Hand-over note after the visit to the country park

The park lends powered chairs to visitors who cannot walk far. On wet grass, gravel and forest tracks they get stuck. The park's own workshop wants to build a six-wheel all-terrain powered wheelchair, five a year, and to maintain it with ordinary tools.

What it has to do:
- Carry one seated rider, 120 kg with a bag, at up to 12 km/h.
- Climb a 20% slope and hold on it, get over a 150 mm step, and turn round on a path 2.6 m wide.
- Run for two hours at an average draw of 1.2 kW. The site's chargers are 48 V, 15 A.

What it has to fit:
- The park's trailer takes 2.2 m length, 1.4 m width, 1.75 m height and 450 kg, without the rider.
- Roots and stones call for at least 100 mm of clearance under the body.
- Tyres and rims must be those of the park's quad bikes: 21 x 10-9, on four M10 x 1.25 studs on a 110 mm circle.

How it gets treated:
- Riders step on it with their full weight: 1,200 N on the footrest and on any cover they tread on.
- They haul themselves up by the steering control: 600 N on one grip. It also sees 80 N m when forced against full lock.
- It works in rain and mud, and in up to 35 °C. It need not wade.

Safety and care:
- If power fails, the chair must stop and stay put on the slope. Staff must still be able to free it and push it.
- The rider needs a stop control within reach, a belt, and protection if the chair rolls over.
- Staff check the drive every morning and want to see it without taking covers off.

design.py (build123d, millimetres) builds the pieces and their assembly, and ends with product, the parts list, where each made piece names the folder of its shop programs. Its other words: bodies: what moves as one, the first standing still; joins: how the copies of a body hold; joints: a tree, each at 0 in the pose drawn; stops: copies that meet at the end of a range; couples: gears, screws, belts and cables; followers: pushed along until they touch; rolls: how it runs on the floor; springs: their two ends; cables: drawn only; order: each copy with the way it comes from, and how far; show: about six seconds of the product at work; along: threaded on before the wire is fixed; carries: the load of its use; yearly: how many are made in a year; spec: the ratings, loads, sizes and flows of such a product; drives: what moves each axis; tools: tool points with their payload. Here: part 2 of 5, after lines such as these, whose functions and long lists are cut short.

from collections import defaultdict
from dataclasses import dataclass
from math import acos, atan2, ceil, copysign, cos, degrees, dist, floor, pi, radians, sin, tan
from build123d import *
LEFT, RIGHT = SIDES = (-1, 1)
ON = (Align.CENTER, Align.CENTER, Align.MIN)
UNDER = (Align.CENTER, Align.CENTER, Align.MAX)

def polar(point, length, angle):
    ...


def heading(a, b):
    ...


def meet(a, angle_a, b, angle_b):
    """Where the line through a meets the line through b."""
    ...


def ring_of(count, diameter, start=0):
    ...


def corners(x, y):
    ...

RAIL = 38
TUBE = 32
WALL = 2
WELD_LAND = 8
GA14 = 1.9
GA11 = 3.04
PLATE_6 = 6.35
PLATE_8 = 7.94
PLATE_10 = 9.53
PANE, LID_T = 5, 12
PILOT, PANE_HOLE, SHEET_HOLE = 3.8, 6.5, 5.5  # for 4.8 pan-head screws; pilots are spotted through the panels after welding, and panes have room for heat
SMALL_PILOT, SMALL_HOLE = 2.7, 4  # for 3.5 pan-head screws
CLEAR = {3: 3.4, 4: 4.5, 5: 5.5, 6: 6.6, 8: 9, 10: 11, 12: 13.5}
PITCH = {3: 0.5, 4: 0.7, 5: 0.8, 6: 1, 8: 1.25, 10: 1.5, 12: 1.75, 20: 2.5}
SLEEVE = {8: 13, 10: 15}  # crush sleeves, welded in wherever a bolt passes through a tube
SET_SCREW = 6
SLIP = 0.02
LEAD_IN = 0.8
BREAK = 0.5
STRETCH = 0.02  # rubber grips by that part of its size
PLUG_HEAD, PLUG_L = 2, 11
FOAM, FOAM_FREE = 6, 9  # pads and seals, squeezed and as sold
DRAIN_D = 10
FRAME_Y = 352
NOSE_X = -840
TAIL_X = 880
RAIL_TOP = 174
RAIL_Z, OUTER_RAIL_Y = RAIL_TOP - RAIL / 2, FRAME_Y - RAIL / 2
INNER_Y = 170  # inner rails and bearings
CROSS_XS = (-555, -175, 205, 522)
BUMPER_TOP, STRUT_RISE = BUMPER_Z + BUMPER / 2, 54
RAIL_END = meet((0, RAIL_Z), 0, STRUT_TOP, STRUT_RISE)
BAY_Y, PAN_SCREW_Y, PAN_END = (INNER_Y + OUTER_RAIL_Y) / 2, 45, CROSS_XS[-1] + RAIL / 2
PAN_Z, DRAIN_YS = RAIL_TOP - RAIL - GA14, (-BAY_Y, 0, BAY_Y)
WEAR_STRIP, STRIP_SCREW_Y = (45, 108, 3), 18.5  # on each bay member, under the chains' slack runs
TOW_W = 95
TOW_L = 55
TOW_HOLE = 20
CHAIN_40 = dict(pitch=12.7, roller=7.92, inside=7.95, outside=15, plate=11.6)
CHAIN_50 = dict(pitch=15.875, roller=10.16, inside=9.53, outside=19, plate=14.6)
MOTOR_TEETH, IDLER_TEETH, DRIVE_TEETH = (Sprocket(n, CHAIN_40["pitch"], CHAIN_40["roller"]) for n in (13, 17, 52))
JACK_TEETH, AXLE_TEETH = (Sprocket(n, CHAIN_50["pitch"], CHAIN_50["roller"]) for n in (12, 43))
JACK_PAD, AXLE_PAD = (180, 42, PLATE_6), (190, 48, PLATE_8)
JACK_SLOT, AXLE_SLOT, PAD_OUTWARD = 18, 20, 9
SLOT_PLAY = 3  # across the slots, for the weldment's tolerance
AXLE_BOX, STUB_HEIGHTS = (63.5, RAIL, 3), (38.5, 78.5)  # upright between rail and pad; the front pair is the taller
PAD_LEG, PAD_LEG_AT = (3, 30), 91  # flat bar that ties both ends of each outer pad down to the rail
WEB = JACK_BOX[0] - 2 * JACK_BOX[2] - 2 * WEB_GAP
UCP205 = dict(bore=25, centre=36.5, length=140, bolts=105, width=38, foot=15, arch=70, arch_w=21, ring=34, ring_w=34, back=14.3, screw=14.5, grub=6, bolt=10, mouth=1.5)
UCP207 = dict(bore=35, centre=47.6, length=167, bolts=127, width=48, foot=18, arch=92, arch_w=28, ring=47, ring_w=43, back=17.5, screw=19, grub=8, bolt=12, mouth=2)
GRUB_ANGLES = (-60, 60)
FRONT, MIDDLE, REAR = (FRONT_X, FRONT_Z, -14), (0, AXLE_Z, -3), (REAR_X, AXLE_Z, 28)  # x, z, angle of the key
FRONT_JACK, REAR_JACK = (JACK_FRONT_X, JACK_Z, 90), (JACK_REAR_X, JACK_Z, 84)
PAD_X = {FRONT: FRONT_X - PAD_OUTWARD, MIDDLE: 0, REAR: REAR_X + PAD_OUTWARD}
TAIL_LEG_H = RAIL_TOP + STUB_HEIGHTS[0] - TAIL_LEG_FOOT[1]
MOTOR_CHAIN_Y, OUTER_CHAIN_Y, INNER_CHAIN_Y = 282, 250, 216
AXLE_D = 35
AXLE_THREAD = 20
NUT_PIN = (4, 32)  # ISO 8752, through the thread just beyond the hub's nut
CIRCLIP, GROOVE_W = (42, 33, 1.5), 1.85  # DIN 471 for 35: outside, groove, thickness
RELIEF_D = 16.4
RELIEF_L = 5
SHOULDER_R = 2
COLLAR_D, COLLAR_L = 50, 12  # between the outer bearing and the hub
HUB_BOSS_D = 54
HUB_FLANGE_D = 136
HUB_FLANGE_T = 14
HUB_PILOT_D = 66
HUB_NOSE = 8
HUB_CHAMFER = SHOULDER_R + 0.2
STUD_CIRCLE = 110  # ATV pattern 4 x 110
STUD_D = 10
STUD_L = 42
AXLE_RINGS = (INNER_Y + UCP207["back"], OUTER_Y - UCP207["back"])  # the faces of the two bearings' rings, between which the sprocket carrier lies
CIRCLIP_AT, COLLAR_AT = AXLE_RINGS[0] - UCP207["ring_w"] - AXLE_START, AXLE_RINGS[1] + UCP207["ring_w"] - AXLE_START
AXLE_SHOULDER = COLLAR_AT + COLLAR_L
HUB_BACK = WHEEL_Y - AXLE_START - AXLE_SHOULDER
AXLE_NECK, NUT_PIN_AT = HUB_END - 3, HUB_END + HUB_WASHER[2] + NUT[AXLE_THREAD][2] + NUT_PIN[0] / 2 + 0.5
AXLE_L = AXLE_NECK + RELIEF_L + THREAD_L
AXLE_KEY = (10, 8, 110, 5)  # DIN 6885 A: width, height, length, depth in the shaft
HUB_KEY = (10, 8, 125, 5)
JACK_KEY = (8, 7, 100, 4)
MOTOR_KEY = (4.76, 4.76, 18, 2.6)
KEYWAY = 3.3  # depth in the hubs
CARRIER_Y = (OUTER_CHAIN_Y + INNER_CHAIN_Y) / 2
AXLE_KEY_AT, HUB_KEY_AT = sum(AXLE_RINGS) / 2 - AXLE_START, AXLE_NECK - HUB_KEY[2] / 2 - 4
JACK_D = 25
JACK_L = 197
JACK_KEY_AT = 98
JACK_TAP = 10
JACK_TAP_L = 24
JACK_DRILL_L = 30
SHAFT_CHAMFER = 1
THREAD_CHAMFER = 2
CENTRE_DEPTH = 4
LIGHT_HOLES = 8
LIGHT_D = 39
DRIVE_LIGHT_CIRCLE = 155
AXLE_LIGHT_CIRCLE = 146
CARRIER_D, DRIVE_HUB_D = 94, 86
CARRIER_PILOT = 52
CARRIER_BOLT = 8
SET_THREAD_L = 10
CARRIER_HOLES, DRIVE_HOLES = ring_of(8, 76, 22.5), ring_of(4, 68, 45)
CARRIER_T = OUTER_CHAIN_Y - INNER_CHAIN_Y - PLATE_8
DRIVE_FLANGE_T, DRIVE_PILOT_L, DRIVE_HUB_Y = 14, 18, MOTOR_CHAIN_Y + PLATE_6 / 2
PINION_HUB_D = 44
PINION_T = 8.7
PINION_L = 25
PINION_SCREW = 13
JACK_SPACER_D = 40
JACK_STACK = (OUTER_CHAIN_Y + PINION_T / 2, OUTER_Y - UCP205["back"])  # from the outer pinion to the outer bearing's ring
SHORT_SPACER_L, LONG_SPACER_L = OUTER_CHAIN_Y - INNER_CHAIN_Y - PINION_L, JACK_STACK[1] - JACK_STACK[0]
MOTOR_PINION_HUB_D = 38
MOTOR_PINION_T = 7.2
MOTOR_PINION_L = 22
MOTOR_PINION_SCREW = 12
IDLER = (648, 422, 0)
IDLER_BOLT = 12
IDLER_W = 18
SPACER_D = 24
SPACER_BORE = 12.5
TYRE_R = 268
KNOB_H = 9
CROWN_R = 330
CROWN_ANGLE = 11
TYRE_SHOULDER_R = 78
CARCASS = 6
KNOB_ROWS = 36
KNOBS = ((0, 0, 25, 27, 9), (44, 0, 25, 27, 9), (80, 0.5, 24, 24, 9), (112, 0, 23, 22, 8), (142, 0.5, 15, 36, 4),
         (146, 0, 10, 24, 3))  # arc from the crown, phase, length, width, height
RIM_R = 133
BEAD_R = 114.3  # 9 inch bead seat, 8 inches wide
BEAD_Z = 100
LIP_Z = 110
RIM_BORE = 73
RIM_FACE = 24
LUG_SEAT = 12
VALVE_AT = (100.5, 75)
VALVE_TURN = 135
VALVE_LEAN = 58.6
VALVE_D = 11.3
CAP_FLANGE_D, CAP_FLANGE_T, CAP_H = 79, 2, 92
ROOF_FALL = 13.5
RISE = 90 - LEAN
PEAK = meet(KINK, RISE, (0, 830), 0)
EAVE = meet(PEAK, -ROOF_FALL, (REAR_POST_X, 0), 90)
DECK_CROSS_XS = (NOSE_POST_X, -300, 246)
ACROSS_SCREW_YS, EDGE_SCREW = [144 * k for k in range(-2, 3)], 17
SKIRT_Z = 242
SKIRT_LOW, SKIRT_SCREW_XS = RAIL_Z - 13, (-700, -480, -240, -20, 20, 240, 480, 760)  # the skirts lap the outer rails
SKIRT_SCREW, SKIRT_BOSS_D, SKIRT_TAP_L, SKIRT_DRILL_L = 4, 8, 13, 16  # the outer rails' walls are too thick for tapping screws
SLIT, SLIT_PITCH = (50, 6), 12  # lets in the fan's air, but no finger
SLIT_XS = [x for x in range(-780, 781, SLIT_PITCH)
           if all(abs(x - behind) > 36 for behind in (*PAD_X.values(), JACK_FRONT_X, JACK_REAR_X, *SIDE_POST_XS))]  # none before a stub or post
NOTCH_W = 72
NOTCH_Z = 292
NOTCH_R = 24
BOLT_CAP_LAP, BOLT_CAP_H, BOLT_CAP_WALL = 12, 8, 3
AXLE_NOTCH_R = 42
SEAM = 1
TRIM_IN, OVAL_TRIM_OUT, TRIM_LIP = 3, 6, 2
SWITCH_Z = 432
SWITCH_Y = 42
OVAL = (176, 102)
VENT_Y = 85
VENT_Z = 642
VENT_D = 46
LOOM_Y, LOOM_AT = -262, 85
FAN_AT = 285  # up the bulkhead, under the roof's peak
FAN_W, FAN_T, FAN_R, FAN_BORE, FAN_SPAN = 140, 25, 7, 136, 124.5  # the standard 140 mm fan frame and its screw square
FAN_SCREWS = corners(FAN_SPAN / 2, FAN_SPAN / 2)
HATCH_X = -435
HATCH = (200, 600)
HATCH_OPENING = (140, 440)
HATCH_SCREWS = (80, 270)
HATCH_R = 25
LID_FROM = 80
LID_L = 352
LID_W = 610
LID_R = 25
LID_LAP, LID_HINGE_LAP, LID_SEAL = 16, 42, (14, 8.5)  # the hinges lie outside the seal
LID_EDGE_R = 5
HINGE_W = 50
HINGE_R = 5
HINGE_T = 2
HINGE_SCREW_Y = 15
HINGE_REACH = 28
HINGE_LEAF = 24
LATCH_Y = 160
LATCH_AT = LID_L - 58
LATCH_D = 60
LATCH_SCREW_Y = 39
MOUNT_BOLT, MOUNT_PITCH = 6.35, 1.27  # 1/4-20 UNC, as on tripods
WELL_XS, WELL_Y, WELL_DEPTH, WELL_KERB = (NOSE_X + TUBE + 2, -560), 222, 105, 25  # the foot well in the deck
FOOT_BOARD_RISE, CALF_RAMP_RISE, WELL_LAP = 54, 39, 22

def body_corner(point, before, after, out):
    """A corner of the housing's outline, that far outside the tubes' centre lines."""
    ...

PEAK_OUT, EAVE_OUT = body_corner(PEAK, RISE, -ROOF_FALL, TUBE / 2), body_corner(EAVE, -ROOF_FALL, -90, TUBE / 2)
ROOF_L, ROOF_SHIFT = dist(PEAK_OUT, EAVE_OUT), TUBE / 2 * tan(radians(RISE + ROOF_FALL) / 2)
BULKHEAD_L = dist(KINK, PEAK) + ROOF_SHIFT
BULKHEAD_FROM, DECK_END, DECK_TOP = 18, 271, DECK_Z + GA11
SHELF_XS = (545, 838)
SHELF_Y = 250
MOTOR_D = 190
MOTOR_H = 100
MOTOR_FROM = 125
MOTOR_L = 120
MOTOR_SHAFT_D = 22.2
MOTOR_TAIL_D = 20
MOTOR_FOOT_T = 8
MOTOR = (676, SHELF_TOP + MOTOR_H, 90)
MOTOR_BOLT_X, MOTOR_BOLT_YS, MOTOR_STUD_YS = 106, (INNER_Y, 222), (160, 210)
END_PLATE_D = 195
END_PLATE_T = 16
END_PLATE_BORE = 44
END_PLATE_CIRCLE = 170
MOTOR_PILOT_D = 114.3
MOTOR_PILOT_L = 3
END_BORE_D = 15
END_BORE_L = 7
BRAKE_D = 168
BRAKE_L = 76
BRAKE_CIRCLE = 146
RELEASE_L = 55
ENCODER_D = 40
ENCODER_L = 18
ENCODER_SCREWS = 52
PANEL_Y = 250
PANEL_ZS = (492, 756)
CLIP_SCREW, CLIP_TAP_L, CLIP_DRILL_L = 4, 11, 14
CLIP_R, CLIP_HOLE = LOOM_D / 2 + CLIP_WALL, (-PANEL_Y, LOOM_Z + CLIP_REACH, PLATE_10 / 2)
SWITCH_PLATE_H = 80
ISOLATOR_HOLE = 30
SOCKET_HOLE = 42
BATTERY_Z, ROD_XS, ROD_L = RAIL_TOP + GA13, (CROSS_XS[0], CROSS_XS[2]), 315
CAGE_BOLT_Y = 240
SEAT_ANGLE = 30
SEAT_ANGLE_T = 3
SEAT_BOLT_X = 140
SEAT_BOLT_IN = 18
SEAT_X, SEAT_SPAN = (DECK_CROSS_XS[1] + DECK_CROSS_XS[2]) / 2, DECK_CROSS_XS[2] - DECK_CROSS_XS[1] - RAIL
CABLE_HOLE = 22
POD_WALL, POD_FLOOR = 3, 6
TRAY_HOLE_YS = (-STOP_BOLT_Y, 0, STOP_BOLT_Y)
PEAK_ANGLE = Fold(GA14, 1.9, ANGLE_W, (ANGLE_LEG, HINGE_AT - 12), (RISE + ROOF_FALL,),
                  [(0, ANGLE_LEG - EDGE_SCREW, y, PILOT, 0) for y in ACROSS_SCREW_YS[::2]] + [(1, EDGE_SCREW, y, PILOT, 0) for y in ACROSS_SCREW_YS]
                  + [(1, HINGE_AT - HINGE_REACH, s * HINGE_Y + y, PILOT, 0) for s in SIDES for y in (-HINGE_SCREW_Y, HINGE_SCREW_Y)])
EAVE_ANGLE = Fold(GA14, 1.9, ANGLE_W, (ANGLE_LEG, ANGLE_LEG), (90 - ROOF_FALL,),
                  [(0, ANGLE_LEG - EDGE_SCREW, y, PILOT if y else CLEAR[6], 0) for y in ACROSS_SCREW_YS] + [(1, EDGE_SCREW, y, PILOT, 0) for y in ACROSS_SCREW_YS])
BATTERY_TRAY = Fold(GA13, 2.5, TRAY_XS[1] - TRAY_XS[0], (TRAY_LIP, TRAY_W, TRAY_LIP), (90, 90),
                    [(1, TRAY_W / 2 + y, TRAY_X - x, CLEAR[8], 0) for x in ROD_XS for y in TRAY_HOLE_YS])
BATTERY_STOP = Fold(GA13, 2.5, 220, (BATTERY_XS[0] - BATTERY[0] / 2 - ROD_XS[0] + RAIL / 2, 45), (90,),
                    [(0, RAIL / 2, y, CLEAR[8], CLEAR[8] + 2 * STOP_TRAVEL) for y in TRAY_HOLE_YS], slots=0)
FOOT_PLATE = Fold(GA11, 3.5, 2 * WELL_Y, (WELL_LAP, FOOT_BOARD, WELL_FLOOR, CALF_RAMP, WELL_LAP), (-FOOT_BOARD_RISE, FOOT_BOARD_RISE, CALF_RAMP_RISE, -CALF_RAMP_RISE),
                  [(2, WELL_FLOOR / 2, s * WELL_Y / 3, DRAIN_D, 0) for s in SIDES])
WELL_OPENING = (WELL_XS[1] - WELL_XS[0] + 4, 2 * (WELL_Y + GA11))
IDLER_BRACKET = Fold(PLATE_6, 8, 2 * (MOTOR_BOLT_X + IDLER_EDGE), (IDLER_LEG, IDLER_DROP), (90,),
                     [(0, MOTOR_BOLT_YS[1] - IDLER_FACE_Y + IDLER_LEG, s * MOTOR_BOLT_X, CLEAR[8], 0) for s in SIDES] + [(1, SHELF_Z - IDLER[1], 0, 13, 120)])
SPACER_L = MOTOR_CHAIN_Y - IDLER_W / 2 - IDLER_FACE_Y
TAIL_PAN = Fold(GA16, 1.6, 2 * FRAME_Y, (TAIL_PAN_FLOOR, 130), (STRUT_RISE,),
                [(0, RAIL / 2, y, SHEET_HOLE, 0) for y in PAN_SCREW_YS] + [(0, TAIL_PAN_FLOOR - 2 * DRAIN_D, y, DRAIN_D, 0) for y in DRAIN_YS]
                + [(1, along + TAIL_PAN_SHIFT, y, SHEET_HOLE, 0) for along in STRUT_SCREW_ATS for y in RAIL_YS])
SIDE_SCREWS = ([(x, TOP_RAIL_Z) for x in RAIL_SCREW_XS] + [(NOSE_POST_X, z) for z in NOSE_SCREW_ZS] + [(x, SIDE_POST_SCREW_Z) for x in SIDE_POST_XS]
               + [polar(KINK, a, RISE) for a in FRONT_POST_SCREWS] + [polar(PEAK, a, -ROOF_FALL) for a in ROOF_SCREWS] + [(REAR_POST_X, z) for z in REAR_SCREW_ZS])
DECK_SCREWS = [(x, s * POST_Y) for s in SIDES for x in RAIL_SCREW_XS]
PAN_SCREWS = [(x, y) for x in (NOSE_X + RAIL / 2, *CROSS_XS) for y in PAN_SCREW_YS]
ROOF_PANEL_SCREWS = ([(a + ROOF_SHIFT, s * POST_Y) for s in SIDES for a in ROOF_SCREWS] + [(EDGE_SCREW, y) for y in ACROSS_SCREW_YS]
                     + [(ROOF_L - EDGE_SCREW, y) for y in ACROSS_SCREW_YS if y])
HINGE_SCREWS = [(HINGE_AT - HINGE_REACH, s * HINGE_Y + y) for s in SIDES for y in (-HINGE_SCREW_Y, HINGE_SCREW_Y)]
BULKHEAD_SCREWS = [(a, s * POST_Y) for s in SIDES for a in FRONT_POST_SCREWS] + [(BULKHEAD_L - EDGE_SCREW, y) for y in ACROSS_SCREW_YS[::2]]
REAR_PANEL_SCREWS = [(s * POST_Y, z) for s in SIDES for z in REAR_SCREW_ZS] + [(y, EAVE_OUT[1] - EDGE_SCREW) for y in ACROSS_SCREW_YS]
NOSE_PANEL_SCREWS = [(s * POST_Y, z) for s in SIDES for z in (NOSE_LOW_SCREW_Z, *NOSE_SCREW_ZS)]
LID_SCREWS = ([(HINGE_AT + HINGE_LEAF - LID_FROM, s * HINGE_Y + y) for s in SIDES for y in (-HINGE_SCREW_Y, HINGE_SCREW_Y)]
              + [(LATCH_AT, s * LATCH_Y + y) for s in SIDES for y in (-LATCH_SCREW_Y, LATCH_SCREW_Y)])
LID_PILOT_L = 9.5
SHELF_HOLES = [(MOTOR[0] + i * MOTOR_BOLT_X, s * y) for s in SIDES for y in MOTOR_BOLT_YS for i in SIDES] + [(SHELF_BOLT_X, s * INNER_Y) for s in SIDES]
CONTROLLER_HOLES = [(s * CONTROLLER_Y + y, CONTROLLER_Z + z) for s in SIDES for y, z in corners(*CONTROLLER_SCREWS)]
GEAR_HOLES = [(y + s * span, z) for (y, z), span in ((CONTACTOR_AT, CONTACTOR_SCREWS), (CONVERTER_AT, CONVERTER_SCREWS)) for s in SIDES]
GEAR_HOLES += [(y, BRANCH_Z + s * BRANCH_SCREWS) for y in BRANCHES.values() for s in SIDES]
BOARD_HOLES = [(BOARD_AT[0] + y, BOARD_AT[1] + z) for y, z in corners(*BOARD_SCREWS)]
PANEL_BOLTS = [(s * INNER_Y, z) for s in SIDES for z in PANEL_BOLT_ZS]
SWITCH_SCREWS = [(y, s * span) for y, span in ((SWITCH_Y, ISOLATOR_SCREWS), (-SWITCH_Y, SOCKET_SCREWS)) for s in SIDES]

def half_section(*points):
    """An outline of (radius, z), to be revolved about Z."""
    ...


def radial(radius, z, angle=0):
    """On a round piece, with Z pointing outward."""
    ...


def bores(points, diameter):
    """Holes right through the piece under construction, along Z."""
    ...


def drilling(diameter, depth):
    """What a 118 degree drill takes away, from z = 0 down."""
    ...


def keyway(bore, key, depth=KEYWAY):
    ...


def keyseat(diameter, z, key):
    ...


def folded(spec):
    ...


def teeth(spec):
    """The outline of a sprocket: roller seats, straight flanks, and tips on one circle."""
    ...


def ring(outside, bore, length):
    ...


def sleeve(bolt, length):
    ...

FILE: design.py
def make_short_m10_sleeve():  # tapped for the cage's bolts
    return ring(SLEEVE[10], 10, TUBE)


def make_long_m10_sleeve():
    return sleeve(10, RAIL)


def make_skirt_boss():
    """Goes right through an outer rail; z = 0 is the rail's outer face."""
    with BuildPart() as part:
        Cylinder(SKIRT_BOSS_D / 2, RAIL, align=UNDER)
        with Locations((0, 0, 0)):
            Hole(SKIRT_SCREW / 2, SKIRT_TAP_L)
            add(drilling(SKIRT_SCREW - PITCH[SKIRT_SCREW], SKIRT_DRILL_L), mode=Mode.SUBTRACT)
    return part.part


def make_tube_plug(size, wall=WALL):
    bore = size - 2 * wall
    with BuildPart() as part:
        with BuildSketch():
            RectangleRounded(size, size, WALL)
        extrude(amount=PLUG_HEAD)
        Box(bore - 3, bore - 3, PLUG_L, align=UNDER)
        with Locations((0, 0, -4), (0, 0, -8)):
            Box(bore * (1 + STRETCH), bore * (1 + STRETCH), 2)
        Box(bore - 8, bore - 8, PLUG_L, align=UNDER, mode=Mode.SUBTRACT)
    return part.part


# ================================================================ Folded pieces
def make_peak_angle():
    return folded(PEAK_ANGLE)


def make_eave_angle():
    return folded(EAVE_ANGLE)


def make_battery_tray():
    return folded(BATTERY_TRAY)


def make_battery_stop():
    return folded(BATTERY_STOP)


def make_foot_plate():
    """Sunk in the deck: the heels lie on its floor, 450 from the seat's edge, and the soles on its front slope."""
    return folded(FOOT_PLATE)


def make_tail_pan():
    return folded(TAIL_PAN)


def make_idler_bracket():
    return folded(IDLER_BRACKET)


# ================================================================ Plates
def bearing_pad(size, block, slot):
    with BuildPart() as part:
        with BuildSketch():
            RectangleRounded(size[0], size[1], 2)
            with Locations(*[(s * block["bolts"] / 2, 0) for s in SIDES]):
                SlotCenterToCenter(slot, block["bolt"] + SLOT_PLAY, mode=Mode.SUBTRACT)  # the slots tension the chains
        extrude(amount=size[2])
    return part.part


def make_axle_pad():
    return bearing_pad(AXLE_PAD, UCP207, AXLE_SLOT)


def make_jack_pad():
    return bearing_pad(JACK_PAD, UCP205, JACK_SLOT)


def pad_leg(height, slope=0):
    """z = 0 is the middle of its foot."""
    with BuildPart() as part:
        with Locations((0, 0, height)):
            Box(*PAD_LEG, 2 * height, align=UNDER)
        split(bisect_by=Plane.XY.rotated((0, -slope, 0)))
    return part.part


def make_pad_leg():
    return pad_leg(STUB_HEIGHTS[0])


def make_front_leg():
    return pad_leg(STUB_HEIGHTS[1])


def make_tail_leg():
    return pad_leg(TAIL_LEG_H, STRUT_RISE)


def make_wear_strip():
    with BuildPart() as part:
        Box(*WEAR_STRIP, align=ON)
        bores([(0, s * STRIP_SCREW_Y) for s in SIDES], PANE_HOLE)
    return part.part


def make_stub_web():  # closes the inboard end of a jackshaft's stub, so that the chain's pull can't rack it
    with BuildPart() as part:
        with BuildSketch():
            RectangleRounded(WEB, WEB, 1)
        extrude(amount=GA11)
    return part.part


def make_tow_tab():
    with BuildPart() as part:
        with BuildSketch() as outline:
            Rectangle(TOW_L, TOW_W, align=(Align.MIN, Align.CENTER))
            fillet(outline.vertices().group_by(Axis.X)[-1], TOW_HOLE)
        extrude(amount=PLATE_6)
        bores([(TOW_L / 2, 0)], TOW_HOLE)
    return part.part


def make_switch_plate():
    with BuildPart() as part:
        Box(2 * INNER_Y - TUBE, SWITCH_PLATE_H, GA11, align=ON)
        bores([(SWITCH_Y, 0)], ISOLATOR_HOLE)
        bores([(-SWITCH_Y, 0)], SOCKET_HOLE)
        bores(SWITCH_SCREWS, CLEAR[5])
    return part.part


def make_belly_pan():
    with BuildPart() as part:
        with BuildSketch():
            with Locations(((NOSE_X + PAN_END) / 2, 0)):
                RectangleRounded(PAN_END - NOSE_X, 2 * FRAME_Y, 10)
        extrude(amount=GA14)
        bores(PAN_SCREWS, SHEET_HOLE)
        bores([(x, y) for x in ROD_XS for y in TRAY_HOLE_YS], CLEAR[8])
        bores([(x - RAIL, y) for x in CROSS_XS for y in DRAIN_YS], DRAIN_D)
    return part.part


def make_deck():
    with BuildPart() as part:
        with BuildSketch():
            with Locations(((NOSE_X + DECK_END) / 2, 0)):
                RectangleRounded(DECK_END - NOSE_X, 2 * FRAME_Y, 3)
            with Locations((HATCH_X, 0)):
                RectangleRounded(*HATCH_OPENING, HATCH_R, mode=Mode.SUBTRACT)
            with Locations((sum(WELL_XS) / 2, 0)):
                Rectangle(*WELL_OPENING, mode=Mode.SUBTRACT)
        extrude(amount=GA11)
        bores(DECK_SCREWS, SHEET_HOLE)
        bores([(HATCH_X + x, y) for x, y in corners(*HATCH_SCREWS)], PILOT)
        bores([(x, s * CAGE_BOLT_Y) for x in DECK_CROSS_XS[1:] for s in SIDES], CLEAR[10])
    return part.part


def make_well_side():
    """Closes the foot well, and stands above the deck to keep the feet from the tyre. The origin is on the deck, at the well's front edge.."""
    length, (toe, heel) = WELL_XS[1] - WELL_XS[0], [(x - WELL_LAP, z) for x, z in FOOT_PLATE.points[2:4]]
    with BuildPart() as part:
        with BuildSketch() as outline:
            Polygon((0, WELL_KERB), *[(x, z - WELD_LAND) for x, z in ((0, 0), toe, heel, (length, 0))], (length, WELL_KERB), align=None)
            fillet(outline.vertices().group_by(Axis.Y)[-1], WELL_KERB - 5)
        extrude(amount=GA11)
    return part.part


def make_motor_shelf():
    with BuildPart() as part:
        with BuildSketch():
            with Locations((sum(SHELF_XS) / 2, 0)):
                RectangleRounded(SHELF_XS[1] - SHELF_XS[0], 2 * SHELF_Y, 10)
            with Locations((MOTOR[0], 0)):
                RectangleRounded(160, 220, 30, mode=Mode.SUBTRACT)  # cooling air for the brakes
        extrude(amount=PLATE_10)
        bores(SHELF_HOLES, CLEAR[8])
    return part.part


def make_electric_panel():
    """Also the heat sink of both controllers."""
    with BuildPart() as part:
        with BuildSketch():
            with Locations((0, sum(PANEL_ZS) / 2)):
                RectangleRounded(2 * PANEL_Y, PANEL_ZS[1] - PANEL_ZS[0], 10)
        extrude(amount=PLATE_10)
        bores(PANEL_BOLTS, CLEAR[8])
        bores(CONTROLLER_HOLES + GEAR_HOLES, 5)
        bores(BOARD_HOLES, 3)
        with Locations(Pos(*CLIP_HOLE) * Rot(0, -90, 0)):
            Hole(CLIP_SCREW / 2, CLIP_TAP_L)
            add(drilling(CLIP_SCREW - PITCH[CLIP_SCREW], CLIP_DRILL_L), mode=Mode.SUBTRACT)
    return part.part


def make_seat_bracket():
    with BuildPart() as part:
        with BuildSketch(Plane.YZ):
            Rectangle(SEAT_ANGLE, SEAT_ANGLE_T, align=Align.MIN)
            Rectangle(SEAT_ANGLE_T, SEAT_ANGLE, align=Align.MIN)
        extrude(amount=SEAT_SPAN / 2, both=True)
        bores([(s * SEAT_BOLT_X, SEAT_BOLT_IN) for s in SIDES], CLEAR[8])
    return part.part


# ================================================================ Smoked panels, lid and hatch
def side_panel(outline, jack, axles, hollow=None):
    xs = [x for x, _ in outline]
    with BuildPart() as part:
        with BuildSketch() as pane:
            Polygon(*outline, align=None)
            if hollow:
                fillet(pane.vertices().sort_by_distance(hollow)[0], 8)
            with Locations((jack[0], NOTCH_Z)):
                RectangleRounded(NOTCH_W, 200, NOTCH_R, align=(Align.CENTER, Align.MAX), mode=Mode.SUBTRACT)  # round the jackshaft's end
            with Locations(*[(PAD_X[axle], axle[1] - 50) for axle in axles]):
                SlotCenterToCenter(100, 2 * AXLE_NOTCH_R, rotation=90, mode=Mode.SUBTRACT)
        extrude(amount=PANE)
        bores([p for p in SIDE_SCREWS if min(xs) < p[0] < max(xs)], PANE_HOLE)
    return part.part


def make_front_side_panel():  # the side parts behind the middle wheel to suit the router's table
    return side_panel([(NOSE_X - PANE, SKIRT_Z), (-SEAM, SKIRT_Z), (-SEAM, DECK_TOP), (NOSE_X - PANE, DECK_TOP)], FRONT_JACK, (FRONT, MIDDLE))


def make_rear_side_panel():
    out = TUBE / 2 + PANE
    peak, eave = body_corner(PEAK, RISE, -ROOF_FALL, out), body_corner(EAVE, -ROOF_FALL, -90, out)
    hollow = meet(peak, RISE, (0, DECK_TOP), 0)
    return side_panel([(SEAM, SKIRT_Z), (TAIL_X, SKIRT_Z), eave, peak, hollow, (SEAM, DECK_TOP)], REAR_JACK, (MIDDLE, REAR), hollow)


def skirt(outline):
    """Closes the gap from a side panel down to the outer rail."""
    xs = [x for x, _ in outline]
    with BuildPart() as part:
        with BuildSketch():
            Polygon(*outline, align=None)
            with Locations(*[(x, (RAIL_TOP + SKIRT_Z) / 2) for x in SLIT_XS if min(xs) < x < max(xs)]):
                SlotOverall(*SLIT, rotation=90, mode=Mode.SUBTRACT)
        extrude(amount=PANE)
        bores([(x, RAIL_Z) for x in SKIRT_SCREW_XS if min(xs) < x < max(xs)], SHEET_HOLE)
    return part.part


def make_front_skirt():
    front, top = NOSE_X + RAIL + SEAM, SKIRT_Z - SEAM
    return skirt([(front, SKIRT_LOW), (-SEAM, SKIRT_LOW), (-SEAM, top), (front, top)])


def make_rear_skirt():  # ends along the middle of the tail strut
    low, high = (meet(RAIL_END, STRUT_RISE, (0, z), 0) for z in (SKIRT_LOW, SKIRT_Z - SEAM))
    return skirt([(SEAM, SKIRT_LOW), low, high, (SEAM, SKIRT_Z - SEAM)])


def make_nose_panel():
    with BuildPart() as part:
        with Locations((0, (RAIL_TOP + DECK_TOP) / 2)):
            Box(2 * FRAME_Y - SEAM, DECK_TOP - RAIL_TOP, PANE, align=ON)
        bores(NOSE_PANEL_SCREWS, PANE_HOLE)
    return part.part


def make_rear_panel():
    with BuildPart() as part:
        with BuildSketch():
            with Locations((0, BUMPER_TOP + SEAM)):
                Rectangle(2 * FRAME_Y - SEAM, EAVE_OUT[1] - BUMPER_TOP - 2.5 * SEAM, align=(Align.CENTER, Align.MIN))
            with Locations((0, SWITCH_Z)):
                SlotOverall(*OVAL, mode=Mode.SUBTRACT)
        extrude(amount=PANE)
        bores([(s * VENT_Y, VENT_Z) for s in SIDES], VENT_D)
        bores(REAR_PANEL_SCREWS, PANE_HOLE)
    return part.part


def make_bulkhead():
    with BuildPart() as part:
        with Locations(((BULKHEAD_FROM + BULKHEAD_L - SEAM) / 2, 0)):
            Box(BULKHEAD_L - SEAM - BULKHEAD_FROM, 2 * FRAME_Y - SEAM, PANE, align=ON)
        bores(BULKHEAD_SCREWS, PANE_HOLE)
        bores([(LOOM_AT, LOOM_Y)], VENT_D)
        with Locations((FAN_AT, 0)):  # the housing's air outlet, for a 140 mm fan; the seat's back leans over it and keeps the rain off
            Hole(FAN_BORE / 2)
            bores(FAN_SCREWS, SHEET_HOLE)
    return part.part


def roof_opening(grow=0):
    with BuildSketch() as opening:
        with Locations((LID_FROM + LID_HINGE_LAP - grow, 0)):
            RectangleRounded(LID_L - LID_HINGE_LAP - LID_LAP + 2 * grow, LID_W - 2 * LID_LAP + 2 * grow, LID_R + grow, align=(Align.MIN, Align.CENTER))
    return opening.sketch


def make_lid_seal():  # stuck to the roof, so that it also dams the water that runs down it
    with BuildPart() as part:
        extrude(roof_opening(SEAM + LID_SEAL[0]) - roof_opening(SEAM), amount=LID_SEAL[1])
    return part.part


def make_roof_panel():
    with BuildPart() as part:
        with Locations((ROOF_L / 2, 0)):
            Box(ROOF_L + 2 * PANE - 2 * SEAM, 2 * FRAME_Y - SEAM, PANE, align=ON)
        extrude(roof_opening(), amount=PANE, mode=Mode.SUBTRACT)
        bores(ROOF_PANEL_SCREWS + HINGE_SCREWS, PANE_HOLE)
        bores([(ROOF_L - EDGE_SCREW, 0)], CLEAR[6])
    return part.part


def make_lid():
    """Hinges and latches hold it down on the roof's seal."""
    with BuildPart() as part:
        with BuildSketch():
            RectangleRounded(LID_L, LID_W, LID_R, align=(Align.MIN, Align.CENTER))
        extrude(amount=LID_T)
        fillet(part.edges().group_by(Axis.Z)[-1], LID_EDGE_R)
        bores([(LATCH_AT, s * LATCH_Y) for s in SIDES], LATCH_D + 0.5)
        with Locations(*[Pos(x, y) * Rot(180, 0, 0) for x, y in LID_SCREWS]):
            add(drilling(SMALL_PILOT, LID_PILOT_L), mode=Mode.SUBTRACT)
    return part.part

def make_hatch():
    """Covers the pack's minus terminal and the front jackshafts' grease nipples, and bears the rider's step."""
    with BuildPart() as part:
        with BuildSketch():
            RectangleRounded(*HATCH, HATCH_R)
        extrude(amount=LID_T)
        fillet(part.edges().group_by(Axis.Z)[-1], LID_EDGE_R)
        bores(corners(*HATCH_SCREWS), PANE_HOLE)
    return part.part


def edge_trim(opening, lip):
    """A rubber channel on the edge of an opening in a pane; opening(grow) gives its outline."""
    with BuildPart() as part:
        extrude(opening(lip), amount=PANE / 2 + TRIM_LIP, both=True)
        extrude(opening(lip + 1) - opening(0), amount=PANE / 2, both=True, mode=Mode.SUBTRACT)
        extrude(opening(-TRIM_IN), amount=PANE, both=True, mode=Mode.SUBTRACT)
    return part.part


def make_bolt_cap():
    """Covers a side panel's notch and the jackshaft's end bolt in it. z = 0 is the panel's outer face, y = 0 the notch's top edge."""
    low, align = SKIRT_Z - NOTCH_Z, (Align.CENTER, Align.MIN, Align.MIN)
    with BuildPart() as part:
        with Locations((0, low)):
            Box(NOTCH_W + 2 * BOLT_CAP_LAP, BOLT_CAP_LAP - low, BOLT_CAP_H, align=align)
        chamfer(part.edges().group_by(Axis.Z)[-1], 2)
        with Locations((0, low + BOLT_CAP_WALL)):
            Box(NOTCH_W, -low - BOLT_CAP_WALL, BOLT_CAP_H - BOLT_CAP_WALL, align=align, mode=Mode.SUBTRACT)
    return part.part


def make_oval_trim():
    def oval(grow):
        with BuildSketch() as outline:
            SlotOverall(OVAL[0] + 2 * grow, OVAL[1] + 2 * grow)
        return outline.sketch
    return edge_trim(oval, OVAL_TRIM_OUT)


def grommet(hole, wall, lip, barb):
    """The barb is the lip that is pushed through the hole."""
    r, t = hole / 2, wall / 2
    with BuildPart() as part:
        revolve(half_section((r - TRIM_IN, -t - TRIM_LIP), (r + barb, -t - TRIM_LIP), (r + barb, -t), (r, -t), (r, t), (r + lip, t), (r + lip, t + TRIM_LIP),
                             (r - TRIM_IN, t + TRIM_LIP)), Axis.Z)
    return part.part


def make_grommet():
    return grommet(VENT_D, PANE, 9, 9)


def make_small_grommet():
    return grommet(CABLE_HOLE, POD_WALL, 3, 1)


def make_hinge_base():
    """About the hinge's pin, which lies one radius above the roof."""
    with BuildPart() as part:
        with Locations((-HINGE_REACH - 8, 0, -HINGE_R)):
            Box(HINGE_REACH + 8, HINGE_W, HINGE_T, align=(Align.MIN, Align.CENTER, Align.MIN))
        Cylinder(HINGE_R, HINGE_W, rotation=(90, 0, 0))
        Box(2 * HINGE_R + 6, HINGE_W / 2 + 0.4, 2 * HINGE_R + 2, mode=Mode.SUBTRACT)
        Cylinder(2.5, HINGE_W, rotation=(90, 0, 0))
        bores([(-HINGE_REACH, s * HINGE_SCREW_Y) for s in SIDES], SHEET_HOLE)
    return part.part


def make_hinge_leaf():
    with BuildPart() as part:
        Cylinder(HINGE_R, HINGE_W / 2, rotation=(90, 0, 0))
        with Locations((1, 0, FOAM - HINGE_R)):
            Box(HINGE_R, HINGE_W / 2, HINGE_T, align=(Align.MIN, Align.CENTER, Align.MAX))
        with Locations((HINGE_R + 1, 0, FOAM - HINGE_R)):
            Box(HINGE_LEAF, HINGE_W, HINGE_T, align=(Align.MIN, Align.CENTER, Align.MAX))
        Cylinder(2.55, HINGE_W, rotation=(90, 0, 0), mode=Mode.SUBTRACT)
        bores([(HINGE_LEAF, s * HINGE_SCREW_Y) for s in SIDES], SMALL_HOLE)
    return part.part


def make_latch_cup():
    """Goes into the lid from below; z = 0 is the lid's underside."""
    r = LATCH_D / 2
    with BuildPart() as part:
        revolve(half_section((5.1, -2), (r, -2), (r, LID_T), (r - 2, LID_T + 1), (r - 6, LID_T + 1), (r - 6, 3), (5.1, 3)), Axis.Z)
        with BuildSketch():
            SlotCenterToCenter(2 * LATCH_SCREW_Y, 16, rotation=90)
            Circle(6, mode=Mode.SUBTRACT)
        extrude(amount=-2)
        bores([(0, s * LATCH_SCREW_Y) for s in SIDES], SMALL_HOLE)
    return part.part


def make_latch_cam():
    """Pull ring, spindle and the tongue that turns under the roof panel."""
    r, reach, under = LATCH_D / 2 - 6.5, LID_L - LID_LAP - LATCH_AT + 10, -FOAM - PANE
    with BuildPart() as part:
        revolve(half_section((0, under - 5), (5, under - 5), (5, 3.1), (r, 3.1), (r, LID_T), (r - 5, LID_T), (r - 5, 6), (0, 6)), Axis.Z)
        with Locations((0, 0, 6)):
            Box(8, 2 * r - 6, LID_T - 6, align=ON)
        with BuildSketch(Plane.XY.offset(under - 2)):
            SlotCenterPoint((reach / 2 - 4, 0), (0, 0), 16)
        extrude(amount=-3)
        with Locations((reach - 8, 0, under - 2)):
            Cone(7, 5, 2, align=ON)
    return part.part


def make_camera_mount():
    with BuildPart() as part:
        revolve(half_section((0, 0), (14, 0), (14, 8), (11, 12), (11, 38), (8, 43), (4, 43), (4, 54), (12, 54), (12, 60), (3.2, 60), (3.2, 66), (0, 66)), Axis.Z)
        with Locations(radial(9, 28)):
            Cylinder(3, 10, align=ON)
        with Locations(radial(19, 28)):
            Cylinder(8, 7, align=ON)
        Cylinder(MOUNT_BOLT / 2, 14, align=ON, mode=Mode.SUBTRACT)
    return part.part


# ================================================================ Drive train
def make_axle():  # 35 h7 for UCP207 inserts and the hub
    r, collar, thread, relief = (AXLE_D - SLIP) / 2, COLLAR_D / 2, AXLE_THREAD / 2, RELIEF_D / 2
    with BuildPart() as part:
        revolve(half_section((0, 0), (r - SHAFT_CHAMFER, 0), (r, SHAFT_CHAMFER), (r, COLLAR_AT), (collar - BREAK, COLLAR_AT), (collar, COLLAR_AT + BREAK),
                             (collar, AXLE_SHOULDER - BREAK), (collar - BREAK, AXLE_SHOULDER), (r, AXLE_SHOULDER),
                             (r, AXLE_NECK - SHAFT_CHAMFER), (r - SHAFT_CHAMFER, AXLE_NECK), (relief, AXLE_NECK), (relief, AXLE_NECK + RELIEF_L),
                             (thread, AXLE_NECK + RELIEF_L), (thread, AXLE_L - THREAD_CHAMFER), (thread - THREAD_CHAMFER, AXLE_L), (0, AXLE_L)), Axis.Z)
        for z in (COLLAR_AT, AXLE_SHOULDER):
            fillet(part.edges().filter_by(GeomType.CIRCLE).filter_by_position(Axis.Z, z - 0.1, z + 0.1).sort_by(SortBy.RADIUS)[0], SHOULDER_R)
        revolve(half_section((CIRCLIP[1] / 2, CIRCLIP_AT - GROOVE_W), (collar, CIRCLIP_AT - GROOVE_W), (collar, CIRCLIP_AT), (CIRCLIP[1] / 2, CIRCLIP_AT)), Axis.Z,
                mode=Mode.SUBTRACT)
        with Locations(Pos(), Pos(0, 0, AXLE_L) * Rot(180, 0, 0)):
            Cone(CENTRE_DEPTH * tan(radians(30)), 0, CENTRE_DEPTH, align=ON, mode=Mode.SUBTRACT)  # centres for turning and grinding
        extrude(keyseat(AXLE_D, AXLE_KEY_AT, AXLE_KEY), amount=10, mode=Mode.SUBTRACT)
        extrude(keyseat(AXLE_D, HUB_KEY_AT, HUB_KEY), amount=10, mode=Mode.SUBTRACT)
        with Locations(radial(0, NUT_PIN_AT)):
            Cylinder(NUT_PIN[0] / 2, AXLE_D, mode=Mode.SUBTRACT)
    return part.part


def make_jackshaft():  # 25 h7 for UCP205 inserts
    with BuildPart() as part:
        Cylinder((JACK_D - SLIP) / 2, JACK_L, align=ON)
        chamfer(part.edges().filter_by(GeomType.CIRCLE), SHAFT_CHAMFER)
        with Locations((0, 0, JACK_L)):
            Hole(JACK_TAP / 2, JACK_TAP_L)
            add(drilling(JACK_TAP - PITCH[JACK_TAP], JACK_DRILL_L), mode=Mode.SUBTRACT)
        extrude(keyseat(JACK_D, JACK_KEY_AT, JACK_KEY), amount=10, mode=Mode.SUBTRACT)
    return part.part


def plain_bore(bore, low, high, lead_in=LEAD_IN):
    r = bore / 2
    return [(r + lead_in, low), (r, low + lead_in), (r, high - lead_in), (r + lead_in, high)]


def bored(outside, bore, lead_in=LEAD_IN):
    """The half section of a hub: its outside from the low end to the high, closed by a bore with two lead-ins."""
    return half_section(*outside, *plain_bore(bore, outside[0][1], outside[-1][1], lead_in)[::-1])


def steps(*lengths):
    """The outside of a stepped round piece from rows (diameter, from, to), with its outer corners broken."""
    points = []
    for k, (diameter, low, high) in enumerate(lengths):
        r = diameter / 2
        points += [(r - LEAD_IN, low), (r, low + LEAD_IN)] if k == 0 or lengths[k - 1][0] < diameter else [(r, low)]
        points += [(r, high - LEAD_IN), (r - LEAD_IN, high)] if k == len(lengths) - 1 or lengths[k + 1][0] < diameter else [(r, high)]
    return points


HUB_OUTSIDE = steps((HUB_BOSS_D, -HUB_BACK, -HUB_FLANGE_T), (HUB_FLANGE_D, -HUB_FLANGE_T, 0), (HUB_PILOT_D, 0, HUB_NOSE))
CARRIER_OUTSIDE = steps((CARRIER_PILOT - 0.06, AXLE_RINGS[0] - CARRIER_Y, -CARRIER_T / 2), (CARRIER_D, -CARRIER_T / 2, CARRIER_T / 2),
                        (CARRIER_PILOT - 0.06, CARRIER_T / 2, AXLE_RINGS[1] - CARRIER_Y))
DRIVE_HUB_OUTSIDE = steps((JACK_SPACER_D, JACK_STACK[0] - DRIVE_HUB_Y, -DRIVE_PILOT_L), (CARRIER_PILOT - 0.06, -DRIVE_PILOT_L, 0), (DRIVE_HUB_D, 0, DRIVE_FLANGE_T),
                          (JACK_SPACER_D, DRIVE_FLANGE_T, JACK_STACK[1] - DRIVE_HUB_Y))


def make_wheel_hub():  # z = 0 is the wheel's seat
    with BuildPart() as part:
        revolve(bored(HUB_OUTSIDE, AXLE_D, HUB_CHAMFER), Axis.Z)
        keyway(AXLE_D, HUB_KEY)
        bores(ring_of(4, STUD_CIRCLE), STUD_D)
    return part.part


def sprocket_hub(outside, bore, key, holes, screw_z):
    with BuildPart() as part:
        revolve(bored(outside, bore), Axis.Z)
        keyway(bore, key)
        bores(holes, CARRIER_BOLT)
        with Locations(radial(0, screw_z, 180)):
            Cylinder(SET_SCREW / 2, CARRIER_D, align=ON, mode=Mode.SUBTRACT)
        with Locations(radial(bore / 2 + SET_THREAD_L, screw_z, 180)):
            Cylinder(CLEAR[SET_SCREW] / 2, CARRIER_D, align=ON, mode=Mode.SUBTRACT)
    return part.part


def make_sprocket_carrier():  # spaces the axle's two bearings, and takes a plate sprocket on either face, or both
    return sprocket_hub(CARRIER_OUTSIDE, AXLE_D, AXLE_KEY, CARRIER_HOLES, 0)


def make_drive_hub():  # also spaces the outer pinion from the outer bearing
    return sprocket_hub(DRIVE_HUB_OUTSIDE, JACK_D, JACK_KEY, DRIVE_HOLES, DRIVE_FLANGE_T / 2)


def jack_spacer(length):
    with BuildPart() as part:
        revolve(bored(steps((JACK_SPACER_D, 0, length)), JACK_D), Axis.Z)
        keyway(JACK_D, JACK_KEY)
    return part.part


def make_short_spacer():  # between a jackshaft's two pinions, and behind the inner one
    return jack_spacer(SHORT_SPACER_L)


def make_long_spacer():  # on the front jackshafts, in the drive hub's place
    return jack_spacer(LONG_SPACER_L)


def plate_sprocket(spec, thickness, light_circle, holes):
    with BuildPart() as part:
        extrude(teeth(spec), amount=thickness)
        with Locations((0, 0, thickness)):
            CounterSinkHole(CARRIER_PILOT / 2, CARRIER_PILOT / 2 + BREAK, counter_sink_angle=90)  # this face lies on the hub
        bores(ring_of(LIGHT_HOLES, light_circle), LIGHT_D)
        bores(holes, CLEAR[CARRIER_BOLT])
    return part.part


def make_drive_sprocket():
    return plate_sprocket(DRIVE_TEETH, PLATE_6, DRIVE_LIGHT_CIRCLE, DRIVE_HOLES)


def make_axle_sprocket():
    return plate_sprocket(AXLE_TEETH, PLATE_8, AXLE_LIGHT_CIRCLE, CARRIER_HOLES)


def pinion(spec, thickness, hub, length, bore, key, depth, screw):
    with BuildPart() as part:
        extrude(teeth(spec), amount=thickness / 2, both=True)
        with Locations((0, 0, thickness / 2)):
            Cylinder(hub / 2, length, align=UNDER)
        Hole(bore / 2)
        keyway(bore, key, depth)
        with Locations(radial(0, -screw, 180)):
            Cylinder(SET_SCREW / 2, hub, align=ON, mode=Mode.SUBTRACT)
    return part.part


def make_jack_sprocket():
    return pinion(JACK_TEETH, PINION_T, PINION_HUB_D, PINION_L, JACK_D, JACK_KEY, KEYWAY, PINION_SCREW)


def make_motor_sprocket():
    return pinion(MOTOR_TEETH, MOTOR_PINION_T, MOTOR_PINION_HUB_D, MOTOR_PINION_L, MOTOR_SHAFT_D, MOTOR_KEY, 2.4, MOTOR_PINION_SCREW)


def make_idler_sprocket():
    with BuildPart() as part:
        extrude(teeth(IDLER_TEETH), amount=MOTOR_PINION_T / 2, both=True)
        Cylinder(22, 12)
        Hole(10.05)
        Cylinder(14.05, 6.1, mode=Mode.SUBTRACT)
    return part.part


def make_idler_ring():
    with BuildPart() as part:
        Cylinder(10, IDLER_W)
        Cylinder(14, 6)
        Hole(IDLER_BOLT / 2 + 0.1)
    return part.part


SPACER_OUTSIDE = steps((SPACER_D, 0, SPACER_L))


def make_idler_spacer():
    with BuildPart() as part:
        revolve(bored(SPACER_OUTSIDE, SPACER_BORE), Axis.Z)
    return part.part


def pillow_block(b):
    """The housing with the insert's outer ring and seals. X is up, Z runs along the shaft."""
    arch, foot_top = b["arch"] / 2, b["foot"] - b["centre"]
    with BuildPart() as part:
        with BuildSketch(Plane.YZ.offset(-b["centre"])):
            RectangleRounded(b["length"], b["width"], b["width"] / 3)
            with Locations(*[(s * b["bolts"] / 2, 0) for s in SIDES]):
                SlotCenterToCenter(5, b["bolt"] + 1, mode=Mode.SUBTRACT)
        extrude(amount=b["foot"])
        with BuildSketch():
            Circle(arch)
            Polygon((0, arch), (foot_top - 1, arch + 3), (foot_top - 1, -arch - 3), (0, -arch), align=None)
        extrude(amount=b["arch_w"] / 2, both=True)
        with Locations(*[(0, 0, s * b["arch_w"] / 2) for s in SIDES]):
            Cylinder(0.76 * arch, 5, mode=Mode.SUBTRACT)
        Hole(b["ring"] / 2 + 0.05)
        Cylinder(b["ring"] / 2 + 5.05, 8.1, mode=Mode.SUBTRACT)
        with Locations(radial(arch - 1, 0, 45)):
            Cone(3.5, 2, 11, align=ON)  # grease nipple
    return part.part


def insert_ring(b):
    with BuildPart() as part:
        with Locations((0, 0, -b["back"])):
            Cylinder(b["ring"] / 2, b["ring_w"], align=ON)
        Cylinder(b["ring"] / 2 + 5, 8)
        low, high = -b["back"], b["ring_w"] - b["back"]
        revolve(half_section((0, low), *plain_bore(b["bore"], low, high, b["mouth"]), (0, high)), Axis.Z, mode=Mode.SUBTRACT)
        with Locations(*[radial(0, b["screw"], angle) for angle in GRUB_ANGLES]):
            Cylinder(b["grub"] / 2, b["ring"], align=ON, mode=Mode.SUBTRACT)
    return part.part


def make_key(key):
    with BuildPart() as part:
        with BuildSketch():
            SlotOverall(key[2], key[0])
        extrude(amount=key[1])
    return part.part


def chain_pins(kind, wheels):
    """The pins of a chain that runs anticlockwise round wheels (teeth, (x, z, angle of the key))."""
    leave = [heading(a[:2], b[:2]) - degrees(acos((p.radius - q.radius) / dist(a[:2], b[:2]))) for (p, a), (q, b) in zip(wheels, wheels[1:] + wheels[:1])]
    wraps = []
    for k, (spec, (x, z, turn)) in enumerate(wheels):
        step, arrive = 360 / spec.teeth, leave[k - 1]
        first, last = ceil((arrive - turn) / step - 0.5), floor((arrive + (leave[k] - arrive) % 360 - turn) / step + 0.5)
        wraps.append([polar((x, z), spec.radius, turn + i * step) for i in range(first, last + 1)])
    pins = []
    for wrap, following in zip(wraps, wraps[1:] + wraps[:1]):
        way, span = heading(wrap[-1], following[0]), dist(wrap[-1], following[0]) - 4 * kind["pitch"]
        links = round(span / kind["pitch"])
        runs = [kind["pitch"], *(2 * kind["pitch"] + span * i / links for i in range(links + 1)), span + 3 * kind["pitch"]]
        pins += wrap + [polar(wrap[-1], run, way) for run in runs]
    return pins


def chain(kind, wheels):  # its links are drawn as one loop
    pins, r = chain_pins(kind, wheels), kind["plate"] / 2
    ways = [heading(a, b) for a, b in zip(pins, pins[1:] + pins[:1])]

    def edge(out):
        waists = [polar(polar(a, dist(a, b) / 2, way), 0.68 * r, way - out) for a, b, way in zip(pins, pins[1:] + pins[:1], ways)]
        return Wire([Edge.make_three_point_arc(waists[k - 1], polar(pin, r, heading(pins[k - 1], pins[(k + 1) % len(pins)]) - out), waists[k])
                     for k, pin in enumerate(pins)])

    plates = Face(edge(90), [edge(-90)])
    with BuildPart() as part:
        for s in SIDES:
            extrude(Pos(0, 0, s * kind["inside"] / 2) * plates, amount=(kind["outside"] - kind["inside"]) / 2, dir=(0, 0, s))
        with Locations(*pins):
            Cylinder(kind["roller"] / 2, kind["inside"] + 1)
    return part.part


def make_motor_chain():
    return chain(CHAIN_40, [(DRIVE_TEETH, REAR_JACK), (IDLER_TEETH, IDLER), (MOTOR_TEETH, MOTOR)])


def make_wheel_chain(jack, axle):
    return chain(CHAIN_50, [(JACK_TEETH, jack), (AXLE_TEETH, axle)])


# ================================================================ Motors: X is up, Z runs outward from the back of the case
MOTOR_SHAFT_END = MOTOR_CHAIN_Y + MOTOR_PINION_T / 2 - MOTOR_FROM
MOTOR_KEY_AT = MOTOR_SHAFT_END - 11


def make_motor_case():
    r, shaft = MOTOR_D / 2, MOTOR_SHAFT_D / 2 + 0.05
    with BuildPart() as part:
        revolve(half_section((shaft, 0), (r - 3, 0), (r, 3), (r, MOTOR_L), (MOTOR_PILOT_D / 2, MOTOR_L), (MOTOR_PILOT_D / 2, MOTOR_L + MOTOR_PILOT_L),
                             (shaft, MOTOR_L + MOTOR_PILOT_L),
                             (shaft, MOTOR_L - 16), (66, MOTOR_L - 16), (66, 16), (shaft, 16)), Axis.Z)
        with Locations((-MOTOR_H, 0, MOTOR_L / 2)):
            Box(MOTOR_FOOT_T, 2 * MOTOR_BOLT_X + 32, MOTOR_L, align=(Align.MIN, Align.CENTER, Align.CENTER))
            Box(28, 130, MOTOR_L - 10, align=(Align.MIN, Align.CENTER, Align.CENTER))
        for y in MOTOR_STUD_YS:
            with Locations(radial(r - 1, y - MOTOR_FROM)):
                Cylinder(10, 7, align=ON)
                Cylinder(4, 22, align=ON)
        with Locations(*[Pos(-MOTOR_H, s * MOTOR_BOLT_X, y - MOTOR_FROM) * Rot(0, 90, 0) for s in SIDES for y in MOTOR_BOLT_YS]):
            Cylinder(CLEAR[8] / 2, MOTOR_FOOT_T, align=ON, mode=Mode.SUBTRACT)
        with Locations(*[(x, y, MOTOR_L) for x, y in ring_of(4, END_PLATE_CIRCLE)]):
            Hole(4, 16)
        with Locations(*ring_of(3, BRAKE_CIRCLE, 60)):
            Cylinder(3, 14, align=ON, mode=Mode.SUBTRACT)
    return part.part


def make_motor_rotor():
    shaft, tail = MOTOR_SHAFT_D / 2 - SLIP / 2, MOTOR_TAIL_D / 2
    with BuildPart() as part:
        revolve(half_section((0, 2 - BRAKE_L), (tail, 2 - BRAKE_L), (tail, 0), (shaft, 0), (shaft, 16.1), (20, 16.1), (20, 20), (65, 20), (65, MOTOR_L - 20),
                             (20, MOTOR_L - 20),
                             (20, MOTOR_L - 16.1), (shaft, MOTOR_L - 16.1), (shaft, MOTOR_SHAFT_END), (0, MOTOR_SHAFT_END)), Axis.Z)
        with Locations(*[(s * 13, 0, -4) for s in SIDES]):
            Box(10, 30, BRAKE_L, align=UNDER, mode=Mode.SUBTRACT)  # two flats drive the brake disc
        extrude(keyseat(MOTOR_SHAFT_D, MOTOR_KEY_AT, MOTOR_KEY), amount=6, mode=Mode.SUBTRACT)
        with Locations((0, 0, MOTOR_SHAFT_END)):
            Hole(5, 24)
    return part.part


END_PLATE_OUTSIDE = steps((END_PLATE_D, 0, END_PLATE_T))
END_PLATE_INSIDE = [*plain_bore(MOTOR_PILOT_D + 0.1, 0, END_PLATE_T)[:2], (MOTOR_PILOT_D / 2 + 0.05, MOTOR_PILOT_L + 1),
                    (END_PLATE_BORE / 2, MOTOR_PILOT_L + 1), *plain_bore(END_PLATE_BORE, 0, END_PLATE_T)[2:]]


def make_end_plate():
    with BuildPart() as part:
        revolve(half_section(*END_PLATE_OUTSIDE, *END_PLATE_INSIDE[::-1]), Axis.Z)
        with Locations(*[(x, y, END_PLATE_T) for x, y in ring_of(4, END_PLATE_CIRCLE)]):
            CounterBoreHole(CLEAR[8] / 2, END_BORE_D / 2, END_BORE_L)
        bores(ring_of(4, END_PLATE_CIRCLE, 45), CLEAR[8])
    return part.part


def make_brake_body():
    """Cover, coil, springs and armature plate, with the lever that frees the chair for pushing and opens a switch as it does."""
    r = BRAKE_D / 2
    with BuildPart() as part:
        revolve(half_section((12, 0), (r, 0), (r, 6 - BRAKE_L), (r - 6, -BRAKE_L), (12, -BRAKE_L), (12, -20.1), (58, -20.1), (58, -9.9), (12, -9.9)), Axis.Z)
        bores(ring_of(3, BRAKE_CIRCLE, 60), CLEAR[6])
        with Locations(*[(x, y, 6 - BRAKE_L) for x, y in ring_of(3, BRAKE_CIRCLE, 60)]):
            Cylinder(6, 6, align=UNDER, mode=Mode.SUBTRACT)
        with Locations(*[(0, s * ENCODER_SCREWS / 2, -BRAKE_L) for s in SIDES]):
            Cylinder(2, 10, align=ON, mode=Mode.SUBTRACT)
        with Locations(radial(r - 1, -40)):
            Box(16, 16, 11, align=ON)  # socket for the coil and the switch
        with Locations(radial(r - 1, -18)):
            Cylinder(4, RELEASE_L, align=ON)
        with Locations(radial(r + RELEASE_L, -18)):
            Sphere(9)
    return part.part


def make_brake_disc():
    with BuildPart() as part:
        with Locations((0, 0, -15)):
            Cylinder(57, 10)
        with BuildSketch():
            Circle(MOTOR_TAIL_D / 2 + 0.03)
            Rectangle(16.06, 30, mode=Mode.INTERSECT)
        extrude(amount=-BRAKE_L, mode=Mode.SUBTRACT)
    return part.part


def make_encoder():  # its magnet, on the end of the motor's shaft, is left off
    with BuildPart() as part:
        Cylinder(ENCODER_D / 2, ENCODER_L, align=ON)
        with BuildSketch():
            SlotCenterToCenter(ENCODER_SCREWS, 12, rotation=90)
        extrude(amount=4)
        with Locations(radial(ENCODER_D / 2 - 2, 10)):
            Box(8, 14, 10, align=ON)  # socket
        bores([(0, s * ENCODER_SCREWS / 2) for s in SIDES], CLEAR[4])
    return part.part


# ================================================================ Wheels: Z points outward from the tyre's middle plane
def tyre_point(arc, inset=0):
    """A point (radius, z) on the carcass, that far round from the crown, and the slope there."""
    crown_centre, crown_arc = (TYRE_R - KNOB_H - CROWN_R, 0), CROWN_R * radians(CROWN_ANGLE)
    if abs(arc) <= crown_arc + 1e-9:
        slope = degrees(arc / CROWN_R)
        return polar(crown_centre, CROWN_R - inset, slope), slope
    slope = CROWN_ANGLE + degrees((abs(arc) - crown_arc) / TYRE_SHOULDER_R)
    r, z = polar(polar(crown_centre, CROWN_R - TYRE_SHOULDER_R, CROWN_ANGLE), TYRE_SHOULDER_R - inset, slope)
    return ((r, z), slope) if arc > 0 else ((r, -z), -slope)


def make_tyre():
    """One pitch of the tread, patterned round."""
    crown, toe = CROWN_R * radians(CROWN_ANGLE), BEAD_R * (1 - STRETCH) - 0.1
    widest, step = crown + TYRE_SHOULDER_R * radians(90 - CROWN_ANGLE), 360 / KNOB_ROWS
    with BuildPart() as pitch:
        with BuildSketch(Plane.XZ):
            with BuildLine():
                for inset, bead in ((0, BEAD_Z), (CARCASS, BEAD_Z - 12)):
                    ThreePointArc(*[tyre_point(a, inset)[0] for a in (-crown, 0, crown)])
                    for s in SIDES:
                        ThreePointArc(*[tyre_point(s * a, inset)[0] for a in (crown, (crown + widest) / 2, widest)])
                        r, z = tyre_point(s * widest, inset)[0]
                        rib = 0 if inset else 2  # the rib round the sidewall
                        if rib:
                            Line((r, z), (r - rib, z - s * rib))
                        TangentArc((r - rib, z - s * rib), (RIM_R + 0.5, s * bead), tangent=(-1, -s * 0.1))
                        Line((RIM_R + 0.5, s * bead), (toe, s * bead))
                for s in SIDES:
                    Line((toe, s * BEAD_Z), (toe, s * (BEAD_Z - 12)))
            make_face()
        revolve(axis=Axis.Z, revolution_arc=step)
        for arc, phase, length, width, height in KNOBS:
            knob = Solid.extrude_taper(Face.make_rect(width + 1, length + 1, Plane.XY.offset(-3)), (0, 0, height + 3), 9)
            with Locations(*[Rot(0, 0, turn * step) * Pos(r, 0, z) * Rot(0, 90 - slope, 0) for (r, z), slope in map(tyre_point, {arc, -arc})
                             for turn in {phase, 1 - phase}]):
                add(knob)
        split(bisect_by=Plane.ZX)
        split(bisect_by=Plane.XZ.rotated((0, 0, step)))
    skin = pitch.faces() - pitch.faces().filter_by(GeomType.PLANE).filter_by(lambda face: abs(face.normal_at().Z) < 1e-6).sort_by(SortBy.AREA)[-2:]
    return Solid(Shell([face.rotate(Axis.Z, k * step) for k in range(KNOB_ROWS) for face in skin]))


VALVE_PLACE = Rot(0, 0, VALVE_TURN) * Pos(VALVE_AT[0], 0, VALVE_AT[1]) * Rot(0, -VALVE_LEAN, 0)


def make_rim():
    with BuildPart() as part:
        revolve(half_section((RIM_BORE / 2, 0), (80, 0), (97, 22), (97, 64), (80, 36), (68, RIM_FACE + 2), (42, RIM_FACE), (RIM_BORE / 2, RIM_FACE)), Axis.Z)
        with BuildSketch(Plane.XY.offset(-1)) as windows:
            with PolarLocations(0, 4):
                Polygon((34, 34), (110, 18), (110, 110), (18, 110), align=None)
            fillet(windows.vertices().sort_by_distance((0, 0))[:4], 26)
        extrude(amount=70, mode=Mode.SUBTRACT)
        revolve(half_section((113, LIP_Z), (RIM_R - 2, LIP_Z), (RIM_R, LIP_Z - 2), (RIM_R, BEAD_Z), (BEAD_R, BEAD_Z), (BEAD_R, 86.9), (112, 84), (101, 66),
                             (99, 22), (110, 0), (110, -80),
                             (BEAD_R, -84), (BEAD_R, -BEAD_Z), (RIM_R, -BEAD_Z), (RIM_R, -BEAD_Z - 6), (113, -BEAD_Z - 6), (105, -80), (105, -2), (93, 20),
                             (95, 66), (106, 84), (108, 102)), Axis.Z)
        with BuildSketch(Plane.XY.offset(LIP_Z)):
            with PolarLocations(0, 8):
                SlotArc(Edge.make_circle(123, start_angle=9, end_angle=36), 9)
            with PolarLocations(123, 8):
                Circle(3.5)
        extrude(amount=-3, mode=Mode.SUBTRACT)
        with Locations(*[(x, y, LUG_SEAT) for x, y in ring_of(4, STUD_CIRCLE)]):
            Cylinder(14, 40, align=ON, mode=Mode.SUBTRACT)
            Hole(5.5, LUG_SEAT)
        Cylinder(CAP_FLANGE_D / 2 + 0.5, CAP_FLANGE_T, align=ON, mode=Mode.SUBTRACT)
        with Locations(VALVE_PLACE):
            Cylinder(VALVE_D / 2, 16, mode=Mode.SUBTRACT)
    return part.part


def make_centre_cap():
    r, inside = RIM_BORE / 2 - 0.1, HUB_PILOT_D / 2 + 0.1
    with BuildPart() as part:
        revolve(half_section((inside, BREAK), (inside + BREAK, 0), (CAP_FLANGE_D / 2, 0), (CAP_FLANGE_D / 2, CAP_FLANGE_T), (r, CAP_FLANGE_T), (r, CAP_H - 10),
                             (r - 7, CAP_H - 2), (r - 9, CAP_H), (0, CAP_H),
                             (0, CAP_H - 3), (r - 13, CAP_H - 3), (r - 13, CAP_H - 18), (inside, CAP_H - 28)), Axis.Z)
        with Locations((0, 0, CAP_H - 9)):
            with PolarLocations(r - 2, 10):
                Cylinder(4.5, 10, align=ON, mode=Mode.SUBTRACT)
    return part.part


def make_valve():  # TR412, for an 11.3 rim hole
    r = VALVE_D / 2 * (1 + 2 * STRETCH)
    with BuildPart() as part:
        revolve(half_section((0, -9), (7.2, -9), (7.2, -5.4), (r, -5.4), (r, 6), (3.8, 16), (3.8, 20), (4.8, 20), (4.8, 30), (0, 30)), Axis.Z)
    return part.part


def make_wheel_stud():
    with BuildPart() as part:
        Cylinder(STUD_D / 2, STUD_L, align=UNDER)
        with BuildSketch():
            RegularPolygon(8.5, 6, major_radius=False)
        extrude(amount=6)
    return part.part
